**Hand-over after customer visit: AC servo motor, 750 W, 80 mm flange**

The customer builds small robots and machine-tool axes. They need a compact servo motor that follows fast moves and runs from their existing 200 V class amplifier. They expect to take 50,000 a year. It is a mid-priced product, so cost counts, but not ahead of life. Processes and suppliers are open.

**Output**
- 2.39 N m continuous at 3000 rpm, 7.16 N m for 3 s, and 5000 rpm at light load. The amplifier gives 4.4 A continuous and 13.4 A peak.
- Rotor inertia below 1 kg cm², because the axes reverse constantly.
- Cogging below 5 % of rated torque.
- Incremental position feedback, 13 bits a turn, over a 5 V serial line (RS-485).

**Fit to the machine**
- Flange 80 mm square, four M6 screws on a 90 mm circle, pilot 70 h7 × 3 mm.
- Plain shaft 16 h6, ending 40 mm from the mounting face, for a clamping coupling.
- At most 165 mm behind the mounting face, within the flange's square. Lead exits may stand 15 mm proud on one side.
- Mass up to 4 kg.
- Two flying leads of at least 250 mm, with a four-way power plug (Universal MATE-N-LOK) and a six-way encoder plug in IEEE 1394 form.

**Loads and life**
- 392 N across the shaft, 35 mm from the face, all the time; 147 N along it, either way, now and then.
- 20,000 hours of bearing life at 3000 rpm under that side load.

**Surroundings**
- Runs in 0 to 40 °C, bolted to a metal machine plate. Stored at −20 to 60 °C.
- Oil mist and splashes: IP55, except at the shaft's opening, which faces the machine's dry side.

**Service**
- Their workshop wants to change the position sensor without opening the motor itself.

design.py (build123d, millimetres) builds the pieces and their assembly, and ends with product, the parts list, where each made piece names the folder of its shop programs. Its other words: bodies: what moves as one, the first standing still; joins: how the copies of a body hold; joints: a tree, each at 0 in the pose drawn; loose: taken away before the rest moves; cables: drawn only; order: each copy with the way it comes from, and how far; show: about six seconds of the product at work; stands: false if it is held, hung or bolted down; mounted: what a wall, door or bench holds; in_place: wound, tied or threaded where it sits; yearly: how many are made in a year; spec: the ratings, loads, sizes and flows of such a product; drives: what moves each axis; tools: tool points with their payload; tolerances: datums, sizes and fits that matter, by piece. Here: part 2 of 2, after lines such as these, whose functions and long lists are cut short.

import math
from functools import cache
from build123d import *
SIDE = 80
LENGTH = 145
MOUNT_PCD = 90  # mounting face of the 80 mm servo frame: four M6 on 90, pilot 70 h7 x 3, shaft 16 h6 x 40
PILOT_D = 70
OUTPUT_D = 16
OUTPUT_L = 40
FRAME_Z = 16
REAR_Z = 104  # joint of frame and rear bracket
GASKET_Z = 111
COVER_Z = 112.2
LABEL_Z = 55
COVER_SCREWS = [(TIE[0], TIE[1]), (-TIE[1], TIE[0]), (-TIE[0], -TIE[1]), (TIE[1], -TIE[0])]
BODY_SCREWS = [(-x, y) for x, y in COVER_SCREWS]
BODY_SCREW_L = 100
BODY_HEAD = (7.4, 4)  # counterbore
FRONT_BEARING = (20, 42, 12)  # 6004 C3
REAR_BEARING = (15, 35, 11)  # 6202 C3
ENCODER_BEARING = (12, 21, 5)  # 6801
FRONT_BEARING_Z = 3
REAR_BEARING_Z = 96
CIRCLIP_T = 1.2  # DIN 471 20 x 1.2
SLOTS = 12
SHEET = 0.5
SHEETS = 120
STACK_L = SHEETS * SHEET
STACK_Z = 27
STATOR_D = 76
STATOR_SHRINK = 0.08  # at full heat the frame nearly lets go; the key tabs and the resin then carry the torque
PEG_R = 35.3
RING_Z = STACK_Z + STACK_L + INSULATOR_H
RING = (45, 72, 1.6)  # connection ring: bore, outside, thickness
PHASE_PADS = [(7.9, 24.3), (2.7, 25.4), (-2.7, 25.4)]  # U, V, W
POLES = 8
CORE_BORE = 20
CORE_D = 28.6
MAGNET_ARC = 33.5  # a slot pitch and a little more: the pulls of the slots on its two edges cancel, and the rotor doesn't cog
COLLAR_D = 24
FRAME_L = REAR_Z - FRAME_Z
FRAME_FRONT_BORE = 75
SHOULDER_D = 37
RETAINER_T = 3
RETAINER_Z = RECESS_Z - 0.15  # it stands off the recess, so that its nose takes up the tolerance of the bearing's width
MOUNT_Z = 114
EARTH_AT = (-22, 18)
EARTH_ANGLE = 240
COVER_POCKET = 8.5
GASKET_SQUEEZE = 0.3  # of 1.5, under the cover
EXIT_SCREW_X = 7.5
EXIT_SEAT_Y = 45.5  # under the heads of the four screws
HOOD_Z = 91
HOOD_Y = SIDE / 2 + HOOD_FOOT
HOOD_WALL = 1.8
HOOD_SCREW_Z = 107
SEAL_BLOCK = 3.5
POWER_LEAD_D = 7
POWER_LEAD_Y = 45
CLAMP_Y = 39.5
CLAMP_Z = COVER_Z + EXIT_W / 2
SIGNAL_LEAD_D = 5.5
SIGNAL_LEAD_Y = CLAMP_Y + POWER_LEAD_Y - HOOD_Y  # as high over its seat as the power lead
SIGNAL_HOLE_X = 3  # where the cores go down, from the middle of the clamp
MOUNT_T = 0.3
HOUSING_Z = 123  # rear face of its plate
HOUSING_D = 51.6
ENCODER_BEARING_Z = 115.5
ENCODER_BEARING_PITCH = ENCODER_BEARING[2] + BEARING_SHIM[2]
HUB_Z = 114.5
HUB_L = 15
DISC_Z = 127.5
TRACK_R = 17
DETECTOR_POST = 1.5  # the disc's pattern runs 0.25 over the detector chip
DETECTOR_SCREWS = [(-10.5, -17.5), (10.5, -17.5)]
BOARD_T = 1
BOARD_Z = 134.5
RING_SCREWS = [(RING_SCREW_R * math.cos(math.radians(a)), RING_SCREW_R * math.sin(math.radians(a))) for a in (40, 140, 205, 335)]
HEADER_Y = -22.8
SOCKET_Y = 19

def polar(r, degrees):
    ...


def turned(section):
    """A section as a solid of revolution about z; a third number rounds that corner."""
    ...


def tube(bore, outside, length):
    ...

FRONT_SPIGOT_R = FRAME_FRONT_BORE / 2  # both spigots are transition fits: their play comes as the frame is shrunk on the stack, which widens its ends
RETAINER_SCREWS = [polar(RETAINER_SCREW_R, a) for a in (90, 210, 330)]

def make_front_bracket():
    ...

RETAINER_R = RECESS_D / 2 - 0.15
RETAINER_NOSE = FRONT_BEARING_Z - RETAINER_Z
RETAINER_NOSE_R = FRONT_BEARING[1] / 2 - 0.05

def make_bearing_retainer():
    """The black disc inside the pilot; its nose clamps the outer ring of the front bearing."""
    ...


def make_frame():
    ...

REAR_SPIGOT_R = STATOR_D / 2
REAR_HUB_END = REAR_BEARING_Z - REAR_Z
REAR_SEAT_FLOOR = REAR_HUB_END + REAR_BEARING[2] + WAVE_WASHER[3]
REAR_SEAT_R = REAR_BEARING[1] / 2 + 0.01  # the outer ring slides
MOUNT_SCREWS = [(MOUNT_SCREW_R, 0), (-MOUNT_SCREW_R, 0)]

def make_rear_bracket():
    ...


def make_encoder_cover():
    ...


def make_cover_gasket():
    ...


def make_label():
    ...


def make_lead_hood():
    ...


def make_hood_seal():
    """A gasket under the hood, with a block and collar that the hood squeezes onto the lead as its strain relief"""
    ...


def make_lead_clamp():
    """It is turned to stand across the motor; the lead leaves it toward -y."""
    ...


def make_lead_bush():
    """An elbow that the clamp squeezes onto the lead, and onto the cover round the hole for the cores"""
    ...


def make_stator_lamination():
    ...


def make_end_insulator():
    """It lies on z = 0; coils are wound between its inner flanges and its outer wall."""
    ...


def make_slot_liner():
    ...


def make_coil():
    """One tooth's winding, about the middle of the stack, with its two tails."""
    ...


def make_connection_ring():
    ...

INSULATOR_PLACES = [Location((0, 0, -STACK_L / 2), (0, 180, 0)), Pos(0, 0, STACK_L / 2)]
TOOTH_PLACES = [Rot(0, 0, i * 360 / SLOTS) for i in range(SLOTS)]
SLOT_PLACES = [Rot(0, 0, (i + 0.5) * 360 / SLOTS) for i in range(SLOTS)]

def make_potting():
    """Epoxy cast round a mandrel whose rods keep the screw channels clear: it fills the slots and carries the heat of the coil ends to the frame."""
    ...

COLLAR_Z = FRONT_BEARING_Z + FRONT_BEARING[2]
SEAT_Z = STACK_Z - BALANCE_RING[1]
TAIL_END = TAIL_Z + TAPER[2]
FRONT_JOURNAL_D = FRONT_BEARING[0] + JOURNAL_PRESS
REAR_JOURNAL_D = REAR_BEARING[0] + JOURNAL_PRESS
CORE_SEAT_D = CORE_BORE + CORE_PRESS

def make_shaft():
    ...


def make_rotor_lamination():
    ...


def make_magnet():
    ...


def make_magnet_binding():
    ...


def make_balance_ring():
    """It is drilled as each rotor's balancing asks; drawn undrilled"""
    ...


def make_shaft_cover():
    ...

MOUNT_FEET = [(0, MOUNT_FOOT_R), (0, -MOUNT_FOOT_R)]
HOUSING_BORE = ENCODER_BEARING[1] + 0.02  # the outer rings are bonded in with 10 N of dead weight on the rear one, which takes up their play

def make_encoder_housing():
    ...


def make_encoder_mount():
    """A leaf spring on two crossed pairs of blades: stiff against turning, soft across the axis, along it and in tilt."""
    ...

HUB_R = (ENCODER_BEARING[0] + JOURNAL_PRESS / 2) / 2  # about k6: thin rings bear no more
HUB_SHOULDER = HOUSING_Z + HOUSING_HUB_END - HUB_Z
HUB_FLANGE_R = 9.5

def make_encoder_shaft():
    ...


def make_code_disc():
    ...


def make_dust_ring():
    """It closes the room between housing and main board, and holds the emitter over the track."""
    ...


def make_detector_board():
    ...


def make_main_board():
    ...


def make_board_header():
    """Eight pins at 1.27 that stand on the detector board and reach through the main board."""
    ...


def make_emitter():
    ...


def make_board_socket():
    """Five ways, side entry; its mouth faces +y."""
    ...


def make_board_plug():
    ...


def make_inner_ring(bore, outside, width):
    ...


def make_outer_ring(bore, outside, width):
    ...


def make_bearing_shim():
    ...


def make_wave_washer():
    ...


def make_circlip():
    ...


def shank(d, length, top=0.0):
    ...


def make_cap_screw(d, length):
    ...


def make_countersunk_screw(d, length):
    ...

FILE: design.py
def make_pan_screw(d, length):
    head, high = {2: (4, 1.6), 3: (5.6, 2.4)}[d]
    with BuildPart() as screw:
        add(turned([(0, high), (head / 2, high), (head / 2, 0), *shank(d, length)]))
        fillet(screw.edges().sort_by(Axis.Z)[-1], 0.5 * high)
        with BuildSketch(Plane.XY.offset(high)):
            Rectangle(0.52 * head, 0.12 * head)
            Rectangle(0.12 * head, 0.52 * head)
        extrude(amount=-0.6 * high, mode=Mode.SUBTRACT)
    return screw.part


LOCK_WASHER = (3.2, 6, 0.4)
LUG_T = 0.75
LUG_BARREL = (3.3, 4.2, 9)  # diameter, start, end


def make_earth_lug():
    d, start, end = LUG_BARREL
    with BuildPart() as lug:
        with BuildSketch():
            Circle(2.85)
            Rectangle(start + 0.6, 0.85 * d, align=(Align.MIN, Align.CENTER))
            Circle(1.6, mode=Mode.SUBTRACT)
        extrude(amount=LUG_T)
        with BuildSketch(Plane.YZ.offset(start)):
            with Locations((0, d / 2)):
                Circle(d / 2)
                Circle(d / 2 - LUG_T, mode=Mode.SUBTRACT)
        extrude(amount=end - start)
    return lug.part


def make_lock_washer():
    """Drawn pressed flat and without its teeth"""
    return tube(*LOCK_WASHER)


POWER_PITCH = 6.35  # Universal MATE-N-LOK, four in a row


def make_power_plug():
    """The cores enter at x = 0, and the contacts point along x."""
    with BuildPart() as plug:
        with BuildSketch(Plane.YZ):
            RectangleRounded(26.6, 8, 1)
        extrude(amount=15)
        with BuildSketch(Plane.YZ.offset(15)):
            with GridLocations(POWER_PITCH, 0, 4, 1):
                Circle(2.7)
                Circle(2, mode=Mode.SUBTRACT)
        extrude(amount=12)
        with BuildSketch(Plane.YZ):
            with GridLocations(POWER_PITCH, 0, 4, 1):
                Circle(2.2)
        extrude(amount=4, mode=Mode.SUBTRACT)
        with BuildSketch():  # a rocking latch on each side
            Polygon((11, 13), (13.5, 13), (13.5, 14.8), (20, 14.8), (20, 14.1), (23.5, 15.3), (23.5, 16), (8, 16.3), (7, 17.4), (4.5, 17.4), (4.5, 15.6), (11, 14.8), align=None)
            mirror(about=Plane.XZ)
        extrude(amount=2.4, both=True)
        with Locations((1.2, 0, 4)):
            Box(2.4, 20, 1, mode=Mode.SUBTRACT)
    return plug.part


SIGNAL_PLUG_T = 11
SIGNAL_PLUG_L = 31


def make_signal_plug():
    """Six ways in the IEEE 1394 form; the lead enters at x = 0."""
    with BuildPart() as plug:
        with BuildSketch():
            Polygon((0, 0), (0, 6.3), (12, 6.3), (15.5, 8.8), (SIGNAL_PLUG_L - 3, 8.8), (SIGNAL_PLUG_L, 8), (SIGNAL_PLUG_L, 0), align=None)
            mirror(about=Plane.XZ)
        extrude(amount=SIGNAL_PLUG_T / 2, both=True)
        chamfer(plug.edges().filter_by(Plane.XY), 0.5)
        with BuildSketch():  # latch buttons
            Polygon((6.5, 6), (6.5, 8.4), (8.5, 8.4), (12.5, 7), (12.5, 6), align=None)
            mirror(about=Plane.XZ)
        extrude(amount=3.2, both=True)
        with Locations((22, 9, 0), (22, -9, 0)):
            Box(1.2, 1.6, 6.4, mode=Mode.SUBTRACT)
        with Locations((SIGNAL_PLUG_L - 4, 0, SIGNAL_PLUG_T / 2)):
            Box(0.8, 14, 0.6, mode=Mode.SUBTRACT)
        with BuildSketch(Plane.YZ):
            Circle(SIGNAL_LEAD_D / 2 + 0.3)
        extrude(amount=2, mode=Mode.SUBTRACT)
    return plug.part


def make_signal_plug_nose():
    with BuildPart() as nose:
        with BuildSketch(Plane.YZ) as shell:
            Rectangle(10.4, 6)
            chamfer(shell.vertices().group_by(Axis.X)[0], 1.5)
        extrude(amount=9.5)
        with BuildSketch(Plane.YZ.offset(9.5)):
            add(shell.sketch_local)
            offset(amount=-0.5, kind=Kind.INTERSECTION)
            Rectangle(6, 1.6, mode=Mode.SUBTRACT)
        extrude(amount=-7, mode=Mode.SUBTRACT)
    return nose.part


SLEEVE_L = 24


def make_lead_sleeve():
    """Heat-shrink over the end of the power lead's jacket."""
    r = POWER_LEAD_D / 2
    return turned([(r, 0), (r + 0.7, 0), (r + 0.7, 12), (3, 17), (3, SLEEVE_L), (2.4, SLEEVE_L), (2.4, 16.6), (r, 11.8)])


# ---- Places

AXIS_HEIGHT = SIDE / 2
MOTOR = Plane((0, 0, AXIS_HEIGHT), x_dir=(-1, 0, 0), z_dir=(0, 1, 0)).location
POWER_PLUG = Location((-56.5, 43, 9.6), (47, -18, 114))
SIGNAL_PLUG = Location((-59.6, -17.8, SIGNAL_PLUG_T / 2), (0, 0, 127))
SLEEVE_FROM, SLEEVE_WAY = Vector(-43.6, -3, 4.3), Vector(-0.15, 1, 0.09).normalized()


def at(z, x=0.0, y=0.0, flip=False, turn=0.0):
    """A place on the motor, z behind the mounting face; flipped, a piece's z points forward."""
    return MOTOR * Pos(x, y, z) * Rot(0, 0, turn) * Rot(180 * flip, 0, 0)


def on_top(z, height, x=0.0):
    return Pos(x, z, AXIS_HEIGHT + height)


if __name__ == "__main__":
    stator_sheet, rotor_sheet, insulator, liner, coil = make_stator_lamination(), make_rotor_lamination(), make_end_insulator(), make_slot_liner(), make_coil()
    magnet, balance_ring = make_magnet(), make_balance_ring()
    encoder_inner, encoder_outer = make_inner_ring(*ENCODER_BEARING), make_outer_ring(*ENCODER_BEARING)
    body_screw, retainer_screw, cover_screw = make_cap_screw(4, BODY_SCREW_L), make_countersunk_screw(3, 10), make_pan_screw(3, 30)
    m3x10, m3x6, m2x16, m2x5 = make_pan_screw(3, 10), make_pan_screw(3, 6), make_pan_screw(2, 16), make_pan_screw(2, 5)
    winding = at(STACK_Z + STACK_L / 2)
    detector_top, board_top = HOUSING_Z + DETECTOR_POST + BOARD_T, BOARD_Z + BOARD_T
    assembly = Compound(children=[
        at(0) * make_front_bracket(),  # Front bracket-1
        at(RETAINER_Z) * make_bearing_retainer(),  # Bearing retainer-1
        at(FRAME_Z) * make_frame(),  # Frame-1
        at(REAR_Z) * make_rear_bracket(),  # Rear bracket-1
        at(GASKET_Z - GASKET_SQUEEZE / 2) * make_cover_gasket(),  # Cover gasket-1
        at(COVER_Z) * make_encoder_cover(),  # Encoder cover-1
        on_top(LABEL_Z, SIDE / 2) * make_label(),  # Label-1
        on_top(HOOD_Z, HOOD_Y) * make_lead_hood(),  # Lead hood-1
        on_top(HOOD_Z, HOOD_Y) * make_hood_seal(),  # Hood seal-1
        on_top(CLAMP_Z, CLAMP_Y) * Rot(0, 0, 90) * make_lead_clamp(),  # Lead clamp-1
        on_top(CLAMP_Z, CLAMP_Y) * Rot(0, 0, 90) * make_lead_bush(),  # Lead bush-1
        *[at(STACK_Z + i * SHEET) * stator_sheet for i in range(SHEETS)],  # Stator lamination
        *[winding * place * insulator for place in INSULATOR_PLACES],  # End insulator
        *[winding * place * liner for place in SLOT_PLACES],  # Slot liner
        *[winding * place * coil for place in TOOTH_PLACES],  # Stator coil
        winding * make_potting(),  # Potting-1
        at(RING_Z) * make_connection_ring(),  # Connection ring-1
        at(0) * make_shaft(),  # Shaft-1
        *[at(STACK_Z + i * SHEET) * rotor_sheet for i in range(SHEETS)],  # Rotor lamination
        *[at(STACK_Z, turn=i * 360 / POLES) * magnet for i in range(POLES)],  # Rotor magnet
        at(STACK_Z) * make_magnet_binding(),  # Magnet binding-1
        *[at(z) * balance_ring for z in (SEAT_Z, STACK_Z + STACK_L)],  # Balance ring
        at(FRONT_BEARING_Z) * make_inner_ring(*FRONT_BEARING),  # Front bearing inner ring-1
        at(FRONT_BEARING_Z) * make_outer_ring(*FRONT_BEARING),  # Front bearing outer ring-1
        at(FRONT_BEARING_Z - CIRCLIP_T) * make_circlip(),  # Circlip-1
        at(REAR_BEARING_Z) * make_inner_ring(*REAR_BEARING),  # Rear bearing inner ring-1
        at(REAR_BEARING_Z) * make_outer_ring(*REAR_BEARING),  # Rear bearing outer ring-1
        at(REAR_BEARING_Z + REAR_BEARING[2]) * make_wave_washer(),  # Wave washer-1
        at(-OUTPUT_L) * make_shaft_cover(),  # Shaft cover-1
        at(MOUNT_Z) * make_encoder_mount(),  # Encoder mount-1
        at(HOUSING_Z) * make_encoder_housing(),  # Encoder housing-1
        *[at(ENCODER_BEARING_Z + i * ENCODER_BEARING_PITCH) * encoder_inner for i in range(2)],  # Encoder bearing inner ring
        *[at(ENCODER_BEARING_Z + i * ENCODER_BEARING_PITCH) * encoder_outer for i in range(2)],  # Encoder bearing outer ring
        at(ENCODER_BEARING_Z + ENCODER_BEARING[2]) * make_bearing_shim(),  # Bearing shim-1
        at(HUB_Z) * make_encoder_shaft(),  # Encoder shaft-1
        at(DISC_Z) * make_code_disc(),  # Code disc-1
        at(HOUSING_Z + DETECTOR_POST) * make_detector_board(),  # Detector board-1
        at(detector_top, y=HEADER_Y) * make_board_header(),  # Board header-1
        at(HOUSING_Z) * make_dust_ring(),  # Dust ring-1
        at(BOARD_Z, y=-TRACK_R) * make_emitter(),  # Emitter-1
        at(BOARD_Z) * make_main_board(),  # Main board-1
        at(board_top, y=SOCKET_Y) * make_board_socket(),  # Board socket-1
        at(board_top, y=SOCKET_Y) * make_board_plug(),  # Board plug-1
        at(REAR_Z, *EARTH_AT, flip=True, turn=EARTH_ANGLE) * make_earth_lug(),  # Earth lug-1
        *[at(GASKET_Z - BODY_HEAD[1], *p) * body_screw for p in BODY_SCREWS],  # Body screw
        *[at(RETAINER_Z - RETAINER_T + 0.04, *p, flip=True) * retainer_screw for p in RETAINER_SCREWS],  # Retainer screw, thread lock
        *[at(LENGTH - COVER_POCKET, *p) * cover_screw for p in COVER_SCREWS],  # Cover screw, thread lock
        *[on_top(z, EXIT_SEAT_Y, x) * m3x10 for z, x in ((HOOD_SCREW_Z, -EXIT_SCREW_X), (HOOD_SCREW_Z, EXIT_SCREW_X), (CLAMP_Z - EXIT_SCREW_X, 0), (CLAMP_Z + EXIT_SCREW_X, 0))],  # Lead exit screw, thread lock
        at(HUB_Z + HUB_L) * make_pan_screw(3, 12),  # Taper screw, thread lock-1
        at(REAR_Z - LUG_T, *EARTH_AT, flip=True) * make_lock_washer(),  # Earth lock washer-1
        at(REAR_Z - LUG_T - LOCK_WASHER[2], *EARTH_AT, flip=True) * m3x6,  # Earth screw-1
        *[at(MOUNT_Z + MOUNT_T, *p) * m3x6 for p in MOUNT_SCREWS],  # Mount screw, thread lock
        *[at(MOUNT_Z, *p, flip=True) * m2x5 for p in MOUNT_FEET],  # Foot screw, thread lock
        *[at(detector_top, *p) * m2x5 for p in DETECTOR_SCREWS],  # Detector screw, thread lock
        *[at(board_top, *p) * m2x16 for p in RING_SCREWS],  # Board screw, thread lock
        POWER_PLUG * make_power_plug(),  # Power plug-1
        Plane(SLEEVE_FROM, z_dir=SLEEVE_WAY).location * make_lead_sleeve(),  # Lead sleeve-1
        SIGNAL_PLUG * make_signal_plug(),  # Signal plug-1
        SIGNAL_PLUG * Pos(SIGNAL_PLUG_L, 0, 0) * make_signal_plug_nose(),  # Signal plug nose-1
    ])


def copies(name, count):
    return [f"{name}-{i + 1}" for i in range(count)]


def world(x, y, z):
    """A point of the motor's own axes, in the product's."""
    return Vector(-x, z, AXIS_HEIGHT + y)


def lead(d, finish, points, first, last):
    """A cable through points, leaving the first and entering the last the given ways."""
    points = [Vector(p) for p in points]
    ways = [(b - a).normalized() * (c - b).length + (c - b).normalized() * (b - a).length for a, b, c in zip(points, points[1:], points[2:])]
    return {"d": d, "finish": finish, "through": [["stator", list(p), list(Vector(w).normalized())] for p, w in zip(points, [first, *ways, last])]}


def core(d, finish, *places):
    """A core inside the motor, through (point, way) in the motor's own axes."""
    return {"d": d, "finish": finish, "through": [["stator", list(world(*p)), list((world(*w) - world(0, 0, 0)).normalized())] for p, w in places]}


UP, DOWN, REARWARD, FORWARD = (0, 1, 0), (0, -1, 0), (0, 0, 1), (0, 0, -1)
CORE_D_POWER, CORE_D_SIGNAL = 1.7, 0.9  # 0.75 and 0.14 mm2
POWER_COLOURS = ["red plastic", "white plastic", "blue plastic", "green plastic"]  # the earth core is green and yellow
JACKET = "#2b2e30 rubber"
JACKET_END = HOOD_Z + HOOD_WALL + SEAL_BLOCK
NOTCH_Z = REAR_Z - 2.5
NOTCH_X = [0.9, -0.9, -2.7, 2.7]
EARTH_Z = REAR_Z - LUG_BARREL[0] / 2
SLEEVE_END = SLEEVE_FROM + SLEEVE_WAY * SLEEVE_L
SIGNAL_END = -3.5  # where the jacket ends in its bush, across the motor
SOCKET_MOUTH = (SOCKET_Y + 4.6, BOARD_Z + BOARD_T + 2)


def down_the_notch(x):
    return [((x * 0.9, POWER_LEAD_Y, JACKET_END), REARWARD), ((x, POWER_LEAD_Y - NOTCH_Z + JACKET_END, NOTCH_Z), DOWN)]


POWER_CABLES = [
    lead(POWER_LEAD_D, JACKET, [world(0, POWER_LEAD_Y, JACKET_END), world(0, POWER_LEAD_Y, HOOD_Z - 1), (-3.5, 71, 87.5), (-11, 48, 89.5), (-18, 15.5, 90), (-21.5, -11.5, 86.5), (-24, -30.5, 78),
                                (-26, -44.5, 63), (-29.5, -50, 37.5), (-33.5, -41, 15.5), (-38, -25, 5.5), SLEEVE_FROM, SLEEVE_FROM + SLEEVE_WAY * 11], (0, -1, 0), SLEEVE_WAY),
    *[core(CORE_D_POWER, colour, *down_the_notch(x), ((*pad, RING_Z + RING[2]), FORWARD)) for colour, x, pad in zip(POWER_COLOURS, NOTCH_X, PHASE_PADS)],
    # The earth core goes the long way round the hub: it can be screwed on with the bracket held aside, and is the last to pull taut
    core(CORE_D_POWER, POWER_COLOURS[3], *down_the_notch(NOTCH_X[3]), ((9, 31, EARTH_Z), (1, -0.6, 0)), *[((*polar(30, a), EARTH_Z), (*polar(1, a - 90), 0)) for a in (30, -30, -90, -150)],
         ((*(a + b for a, b in zip(EARTH_AT, polar(LUG_BARREL[2], EARTH_ANGLE))), EARTH_Z), (*polar(-1, EARTH_ANGLE), 0))),
    *[lead(CORE_D_POWER, colour, [SLEEVE_END + Vector(dx, 0, dz), (POWER_PLUG * Pos(3, (i - 1.5) * POWER_PITCH, 0)).position], SLEEVE_WAY, Plane(POWER_PLUG).x_dir)
      for i, (colour, dx, dz) in enumerate(zip(POWER_COLOURS, (0.9, -0.9, 0.9, -0.9), (0.9, 0.9, -0.9, -0.9)))],
]
SIGNAL_CABLES = [
    lead(SIGNAL_LEAD_D, JACKET, [world(SIGNAL_END, SIGNAL_LEAD_Y, CLAMP_Z), world(-10, SIGNAL_LEAD_Y, CLAMP_Z), (20.5, 120.2, 83.3), (27.5, 112.8, 83.8), (30, 102, 84.2), (28, 70, 85.5), (22.5, 35, 88), (14.5, 5, 89), (8, -13, 84.5),
                                 (0.5, -28.5, 75), (-5.5, -43, 59.5), (-14, -54, 42), (-26, -55, 23.5), (-37, -46.5, 12.5), (-48, -33, 7), SIGNAL_PLUG.position], (1, 0, 0), Plane(SIGNAL_PLUG).x_dir),
    *[core(CORE_D_SIGNAL, colour, ((SIGNAL_END, SIGNAL_LEAD_Y + (i - 2) * 0.95, CLAMP_Z), (1, 0, 0)), ((SIGNAL_HOLE_X + (i - 2) * 0.95, CLAMP_Y - 1, CLAMP_Z), DOWN),
           ((SIGNAL_HOLE_X / 2 + (i - 2) * 1.1, CLAMP_Y - 8.5, CLAMP_Z + 4.5), REARWARD),
           (((i - 2) * 1.25, CLAMP_Y - 9.5, SOCKET_MOUTH[1] - 5), REARWARD), (((i - 2) * 1.25, *SOCKET_MOUTH), DOWN))
      for i, colour in enumerate(["green plastic", "white plastic", "light blue plastic", "black plastic", "red plastic"])],
]

STATOR_SHEETS, ROTOR_SHEETS = copies("Stator lamination", SHEETS), copies("Rotor lamination", SHEETS)
COILS, LINERS, MAGNETS = copies("Stator coil", SLOTS), copies("Slot liner", SLOTS), copies("Rotor magnet", POLES)
FROM_REAR, FROM_FRONT, FROM_ABOVE = [0, 1, 0], [0, -1, 0], [0, 0, 1]
PAINT = "#35596e paint"
BEARING_GRADE = "steel, clearance C3"  # the tight journals would use up a normal clearance


def put(names, way, travel):
    return {"put": [names] if isinstance(names, str) else names, "from": way, "travel": travel}


def made(folder, material, finish, **more):
    return {"folder": folder, "material": material, "finish": finish, **more}


def bought(name, material, finish, grams, **more):
    return {"bought": name, "material": material, "finish": finish, "grams": grams, **more}


def held(datums, *features):
    return {"general": "ISO 2768-mK", "datums": datums, "features": list(features)}


def fit(r, z, size, **more):
    return {"at": [r, 0, z], "size": size, **more}


def face(r, z, place):
    return {"at": [r, 0, z], "place": place}


product = {
    "name": "AC servo motor, 750 W, 80 mm flange",
    "yearly": 50000,
    "pieces": {
        "Front bracket": made("front_bracket", "aluminium A380", "aluminium"),
        "Bearing retainer": made("bearing_retainer", "aluminium A380", "#262426 paint"),
        "Frame": made("frame", "aluminium 6063-T6", PAINT),
        "Rear bracket": made("rear_bracket", "aluminium A380", PAINT),
        "Cover gasket": made("cover_gasket", "rubber NBR", "black rubber"),
        "Encoder cover": made("encoder_cover", "aluminium A380", PAINT),
        "Label": made("label", "PET", "#e4e6ee plastic"),
        "Lead hood": made("lead_hood", "PBT-GF30 V0", "#24282c plastic"),
        "Hood seal": made("hood_seal", "rubber NBR", "black rubber"),
        "Lead clamp": made("lead_clamp", "PBT-GF30 V0", "#24282c plastic"),
        "Lead bush": made("lead_bush", "rubber NBR", "black rubber"),
        "Stator lamination": made("stator_lamination", "electrical steel M400-50A", "steel"),
        "End insulator": made("end_insulator", "PBT-GF30 V0", "#e8e0c8 plastic"),
        "Slot liner": made("slot_liner", "PET", "white plastic"),
        "Stator coil": bought("enamelled copper winding wire 0.425, grade 2, class F, 164 turns", "copper", "copper", 32),
        "Potting": bought("two-part epoxy potting resin, alumina filled, class F", "epoxy", "#6b4a22 plastic", 113),
        "Connection ring": made("connection_ring", "FR4", "green plastic"),
        "Shaft": made("shaft", "steel C45", "bright steel"),
        "Rotor lamination": made("rotor_lamination", "electrical steel M400-50A", "steel"),
        "Rotor magnet": bought(f"neodymium arc magnet N45SH, R17 x R14.3 x {MAGNET_ARC} degrees x 60, magnetised parallel", "neodymium", "nickel", 11),
        "Magnet binding": bought("glass banding tape 0.25, epoxy impregnated", "glass fibre", "#d8cf9a plastic", 3),
        "Balance ring": made("balance_ring", "brass C260", "brass"),
        "Front bearing inner ring": {"bought": "BEARING 6004", "material": BEARING_GRADE},
        "Front bearing outer ring": {"bought": "BEARING 6004", "material": BEARING_GRADE},
        "Circlip": bought("shaft circlip DIN 471 20 x 1.2, groove 19 x 1.3", "spring steel", "blackened spring steel", 1.3),
        "Rear bearing inner ring": {"bought": "BEARING 6202", "material": BEARING_GRADE},
        "Rear bearing outer ring": {"bought": "BEARING 6202", "material": BEARING_GRADE},
        "Wave washer": bought("wave spring washer for bearing 6202, 34.6 x 29 x 0.4, 60 N", "spring steel", "bright steel", 0.9, flexible=True),
        "Shaft cover": made("shaft_cover", "LDPE", "clear", flexible=True),
        "Encoder mount": made("encoder_mount", "stainless spring steel 301", "stainless steel", flexible=True),
        "Encoder housing": made("encoder_housing", "aluminium A380", "aluminium"),
        "Encoder bearing inner ring": {"bought": "BEARING 6801"},
        "Encoder bearing outer ring": {"bought": "BEARING 6801"},
        "Bearing shim": bought("inner ring shim 12 x 14.5 x 0.5, picked from 0.2 to 0.9 in steps of 0.05", "stainless steel", "stainless steel", 0.2),
        "Encoder shaft": made("encoder_shaft", "stainless steel 303", "stainless steel"),
        "Code disc": bought("encoder code disc, chrome on glass, 40 x 12.1 x 1, 2048 lines with index and eight-pole tracks", "glass", "clear", 2.9),
        "Detector board": made("detector_board", "FR4", "green plastic"),
        "Board header": bought("board stacking pin header 1x8, 1.27 mm pitch, 13 long", "brass", "gold", 0.3),
        "Dust ring": made("dust_ring", "PBT-GF30 V0", "black plastic"),
        "Emitter": bought("infrared LED 3 mm with collimating lens, 850 nm, 20 mA, to 125 C", "epoxy", "clear", 0.1),
        "Main board": made("main_board", "FR4", "green plastic"),
        "Board socket": bought("wire-to-board socket, side entry, latched, 5 ways, 1 A, to 125 C", "PA6", "#efe9d8 plastic", 0.2),
        "Board plug": bought("crimp plug for the wire-to-board socket, 5 ways, 1 A, to 125 C", "PA6", "#efe9d8 plastic", 0.1),
        "Earth lug": bought("crimp ring terminal M3, bare, 0.5-1.5 mm2", "copper, tinned", "tin", 0.4),
        "Earth lock washer": bought("serrated lock washer DIN 6798 A3.2, 6 x 0.4", "spring steel", "zinc steel", 0.05),
        "Body screw": {"bought": f"ISO4762 M4x{BODY_SCREW_L}"},
        # Thread lock also seals the through threads of the cover and the lead clamp
        "Retainer screw, thread lock": {"bought": "ISO10642 M3x10", "finish": "blackened steel"},
        "Cover screw, thread lock": {"bought": "ISO7045 M3x30"},
        "Lead exit screw, thread lock": {"bought": "ISO7045 M3x10", "finish": "blackened steel"},
        "Taper screw, thread lock": {"bought": "ISO7045 M3x12"},
        "Earth screw": {"bought": "ISO7045 M3x6"},
        "Mount screw, thread lock": {"bought": "ISO7045 M3x6"},
        "Foot screw, thread lock": {"bought": "ISO7045 M2x5"},
        "Detector screw, thread lock": {"bought": "ISO7045 M2x5"},
        "Board screw, thread lock": {"bought": "ISO7045 M2x16"},
        "Power plug": bought("Universal MATE-N-LOK plug 350779-1, 4 ways, 600 V 15 A", "PA6", "#f6eed8 plastic", 7),
        "Lead sleeve": bought("heat-shrink sleeve 9.5 x 24", "polyolefin", "#2b2e30 plastic", 0.4),
        "Signal plug": bought("encoder plug 54280-0600, 6 ways, shielded, 1 A", "PBT", "#929a94 plastic", 8),
        "Signal plug nose": bought("encoder plug 54280-0600, 6 ways, shielded, 1 A", "steel", "nickel", 2),  # the metal nose of the same plug
    },
    "bodies": {
        "stator": ["Front bracket-1"],
        "rotor": ["Shaft-1", *ROTOR_SHEETS, *MAGNETS, "Magnet binding-1", *copies("Balance ring", 2), "Front bearing inner ring-1", "Circlip-1", "Rear bearing inner ring-1",
                  "Encoder shaft-1", *copies("Encoder bearing inner ring", 2), "Bearing shim-1", "Code disc-1", "Taper screw, thread lock-1"],
        "shipping cover": ["Shaft cover-1"],
    },
    "joins": [
        *[[sheet, "Frame-1", "press"] for sheet in STATOR_SHEETS],  # the frame is shrunk on at 130 C
        *[[coil, "Connection ring-1", "solder"] for coil in COILS],
        *[[piece, "Potting-1", "glue"] for piece in ["Frame-1", *copies("End insulator", 2), *COILS, *LINERS]],  # the resin is cast round them
        *[[piece, "Shaft-1", "press"] for piece in [*ROTOR_SHEETS, *copies("Balance ring", 2), "Front bearing inner ring-1", "Rear bearing inner ring-1"]],
        *[[magnet, "Magnet binding-1", "glue"] for magnet in MAGNETS],  # each is bonded to the core as well
        ["Circlip-1", "Shaft-1", "snap"],
        *[[ring, "Encoder shaft-1", "press"] for ring in copies("Encoder bearing inner ring", 2)],
        *[[ring, "Encoder housing-1", "glue"] for ring in copies("Encoder bearing outer ring", 2)],
        ["Code disc-1", "Encoder shaft-1", "glue"],
        ["Board header-1", "Detector board-1", "solder"],
        *[[part, "Main board-1", "solder"] for part in ("Board header-1", "Emitter-1", "Board socket-1")],
        ["Board plug-1", "Board socket-1", "press"],  # it is pushed in and latches
        ["Label-1", "Frame-1", "glue"],
    ],
    "joints": [{"name": "shaft", "type": "hinge", "on": "stator", "moves": "rotor", "at": [0, 0, AXIS_HEIGHT], "axis": FROM_FRONT},
               {"name": "shipping cover", "type": "slide", "on": "rotor", "moves": "shipping cover", "at": [0, -OUTPUT_L, AXIS_HEIGHT], "axis": FROM_FRONT, "range": [0, OUTPUT_L], "loose": True}],
    # All twelve coils drive all eight magnets; the rated torque lasts up to 3000 rpm, and 5000 is reached at light load
    "drives": [{"joint": "shaft", "by": ["Stator coil-1", "Rotor magnet-1"], "rated": 2.39, "peak": 7.16, "speed": 5000 * 6, "brake": False}],
    "tools": [{"on": "Shaft-1", "at": [0, -35, AXIS_HEIGHT], "payload_kg": 40}],
    # Supply and signals; the amplifier stands in a cabinet: it has the fuses and the overload trip, and its contactor is the stop circuit
    #   U, V, W: amplifier, 200 V, 4.4 A rated and 13.4 A for 3 s -> power plug (15 A) -> red, white, blue cores -> connection ring -> twelve coils in star
    #   Earth: amplifier -> power plug -> green core -> earth lug on a bare seat of the rear bracket; bare joint faces and screws bond the rest
    #   +5 V, 0.1 A: amplifier -> signal plug -> red and black cores -> main board; its 3.3 V feed emitter, processor, line driver and, by the header, the detector
    #   Position: detector -> header -> processor -> RS-485 pair, light blue and white -> signal plug; the green core is the shield's drain
    "cables": POWER_CABLES + SIGNAL_CABLES,
    # The sheets are stacked on a mandrel and go in as packs; the power lead is soldered to the connection ring before the stator goes over the rotor;
    # seal, cover and bush are threaded on their leads before the plugs go on; both joints of the frame are closed on liquid sealant
    "order": [
        {"group": "stator", "steps": [
            {"put": ["Frame-1"]},
            {"group": "winding", "steps": [
                {"put": ["End insulator-1"]},
                *[put(sheet, FROM_REAR, 5) for sheet in STATOR_SHEETS],
                put("End insulator-2", FROM_REAR, 10),
                put(LINERS, FROM_REAR, STACK_L + 15),
                {"put": COILS, "in_place": "wound"},
                put("Connection ring-1", FROM_REAR, 10)]},
            put("@winding", FROM_REAR, FRAME_L),
            {"put": ["Potting-1"], "in_place": "poured"}]},
        {"group": "rotor", "steps": [
            {"put": ["Shaft-1"]},
            *[put(piece, FROM_REAR, TAIL_END - SEAT_Z + 2) for piece in ["Balance ring-1", *ROTOR_SHEETS, "Balance ring-2"]],
            *[put(magnet, list(world(*polar(1, i * 360 / POLES), 0) - world(0, 0, 0)), 10) for i, magnet in enumerate(MAGNETS)],
            {"put": ["Magnet binding-1"], "in_place": "wound"},
            put(["Front bearing inner ring-1", "Front bearing outer ring-1"], FROM_FRONT, 60),
            put("Circlip-1", FROM_FRONT, 50),
            put(["Rear bearing inner ring-1", "Rear bearing outer ring-1"], FROM_REAR, 32)]},
        {"group": "rear end", "steps": [
            {"put": ["Rear bracket-1"]},
            put("Wave washer-1", FROM_FRONT, 16),
            put("Earth lug-1", FROM_FRONT, 12),
            put("Earth lock washer-1", FROM_FRONT, 12),
            put("Earth screw-1", FROM_FRONT, 16)]},
        {"group": "encoder", "steps": [
            {"put": ["Encoder housing-1"]},
            put("Encoder mount-1", FROM_FRONT, 6),
            put(copies("Foot screw, thread lock", 2), FROM_FRONT, 8),
            {"group": "detector", "steps": [{"put": ["Detector board-1"]}, put("Board header-1", FROM_REAR, 4)]},
            put("@detector", FROM_REAR, 6),
            put(copies("Detector screw, thread lock", 2), FROM_REAR, 20),
            # The chip's height over the floor of the bearing seat is gauged, and the shim picked to suit
            # The shaft stands on its flange on the anvil, and a sleeve presses each bearing on by its inner ring; the spindle then slides into the housing
            {"group": "spindle", "steps": [
                {"put": ["Encoder shaft-1"]},
                put(["Encoder bearing inner ring-2", "Encoder bearing outer ring-2"], FROM_FRONT, HUB_L),
                put("Bearing shim-1", FROM_FRONT, HUB_L),
                put(["Encoder bearing inner ring-1", "Encoder bearing outer ring-1"], FROM_FRONT, HUB_L)]},
            put("@spindle", FROM_REAR, HUB_L),
            put("Code disc-1", FROM_REAR, 12),
            put("Dust ring-1", FROM_REAR, 18),
            {"group": "main board", "steps": [{"put": ["Main board-1"]}, put("Emitter-1", FROM_FRONT, 4), put("Board socket-1", FROM_REAR, 4)]},
            put("@main board", FROM_REAR, 10),
            put(copies("Board screw, thread lock", 4), FROM_REAR, 22)]},
        {"put": ["Front bracket-1"]},
        put("@rotor", FROM_FRONT, 130),
        put("Bearing retainer-1", FROM_FRONT, 46),
        put(copies("Retainer screw, thread lock", 3), FROM_FRONT, 50),
        put("@stator", FROM_REAR, 112),
        put("@rear end", FROM_REAR, 32),
        put(copies("Body screw", 4), FROM_REAR, 120),
        put("Hood seal-1", FROM_ABOVE, 10),
        put("Lead hood-1", FROM_ABOVE, 15),
        put(["Lead exit screw, thread lock-1", "Lead exit screw, thread lock-2"], FROM_ABOVE, 20),
        put("@encoder", FROM_REAR, 16),
        put("Taper screw, thread lock-1", FROM_REAR, 25),
        put(copies("Mount screw, thread lock", 2), FROM_REAR, 35),
        put("Board plug-1", FROM_ABOVE, 10),
        put("Cover gasket-1", FROM_REAR, 35),
        put("Encoder cover-1", FROM_REAR, 35),
        put(copies("Cover screw, thread lock", 4), FROM_REAR, 45),
        put("Lead bush-1", FROM_ABOVE, 15),
        put("Lead clamp-1", FROM_ABOVE, 15),
        put(["Lead exit screw, thread lock-3", "Lead exit screw, thread lock-4"], FROM_ABOVE, 20),
        put("Lead sleeve-1", FROM_FRONT, 30),
        put("Power plug-1", [-1, 0, 0], 30),
        put(["Signal plug-1", "Signal plug nose-1"], FROM_ABOVE, 20),
        put("Label-1", FROM_ABOVE, 15),
        put("Shaft cover-1", FROM_FRONT, 40),
    ],
    "show": [{"move": {"shipping cover": OUTPUT_L}, "seconds": 0.8}, {"move": {"shaft": 90}, "seconds": 0.8}, {"move": {"shaft": 180}, "seconds": 0.8}, {"move": {"shaft": -180}, "seconds": 1.4},
             {"move": {"shaft": 1080}, "seconds": 2.5, "steady": True}],
    "tolerances": {
        "Front bracket": held([[SIDE / 2 - 2, 0, 0], [PILOT_D / 2, 0, -1]],
                              fit(PILOT_D / 2, -1, "h7"), fit(FRONT_BEARING[1] / 2, FRONT_BEARING_Z + 6, "H7", position=0.02, ra=1.6),
                              fit(FRONT_SPIGOT_R, FRAME_Z + 1, "js7", position=0.03), face(SIDE / 2 - 1.5, FRAME_Z, 0.03), face(SHOULDER_D / 2 + 1, COLLAR_Z, 0.03)),
        "Bearing retainer": held([[SHOULDER_D / 2 + 1, 0, RETAINER_NOSE], [RETAINER_NOSE_R, 0, 1]], face(RETAINER_R - 2, 0, 0.03)),
        "Frame": held([[SIDE / 2 - 1, 0, 0], [FRAME_FRONT_BORE / 2, 0, 5]],
                      fit(FRAME_FRONT_BORE / 2, 5, "JS7"), fit(STATOR_D / 2, FRAME_L / 2, "JS7", position=0.02), face(SIDE / 2 - 1, FRAME_L, 0.05)),
        "Rear bracket": held([[SIDE / 2 - 1, 0, 0], [REAR_SPIGOT_R, 0, -1]],
                             fit(REAR_SPIGOT_R, -1, "js7"), fit(REAR_SEAT_R, REAR_HUB_END + 5, "H6", position=0.02, ra=1.6), face(REAR_SEAT_R - 2, REAR_SEAT_FLOOR, 0.05)),
        "Shaft": held([[COLLAR_D / 2 - 1, 0, COLLAR_Z], [FRONT_JOURNAL_D / 2, 0, FRONT_BEARING_Z + 5]],
                      fit(OUTPUT_D / 2, -OUTPUT_L / 2, "h6", position=0.02, ra=0.8), fit(FRONT_JOURNAL_D / 2, FRONT_BEARING_Z + 5, "js5", ra=0.4),
                      fit(REAR_JOURNAL_D / 2, REAR_BEARING_Z + 6, "js5", position=0.01, ra=0.4), fit(CORE_SEAT_D / 2, STACK_Z + STACK_L / 2, "js6", position=0.02)),
        "Stator lamination": held([[PEG_R, 0, 0], [(STATOR_D + STATOR_SHRINK) / 2, 0, SHEET / 2]], fit((STATOR_D + STATOR_SHRINK) / 2, SHEET / 2, [-0.045, 0.045])),
        "Rotor lamination": held([[CORE_D / 2 - 2, 0, 0], [CORE_BORE / 2, 0, SHEET / 2]], fit(CORE_BORE / 2, SHEET / 2, [-0.045, 0.015])),
        "Encoder housing": held([[HOUSING_D / 2 - 5, 0, 0], [HOUSING_BORE / 2, 0, -2]], fit(HOUSING_BORE / 2, -2, "JS7", ra=1.6)),
        "Encoder shaft": held([[6.5, 0, HUB_SHOULDER], [HUB_R, 0, 5]], fit(HUB_R, 5, "js6", ra=0.8), face(HUB_FLANGE_R - 1, DISC_Z - HUB_Z, 0.03)),
    },
    "stands": False,  # in use it is bolted by its flange
    "mounted": ["Front bracket-1"],
    "spec": {
        "grams": 3400, "volts": 200, "watts": 750, "ip": 55, "rpm": 5000, "celsius": [-20, 60],
        "mates": [["Front bracket-1", f"PCD {MOUNT_PCD}"]],
        "loads": [{"on": "Shaft-1", "newtons": 392, "way": [0, 0, -1], "at": [0, -35, AXIS_HEIGHT]}, {"on": "Shaft-1", "newtons": 147, "way": FROM_REAR, "at": [0, -OUTPUT_L, AXIS_HEIGHT]},
                  {"joint": "shaft", "newton_metres": 7.16}],
    },
}
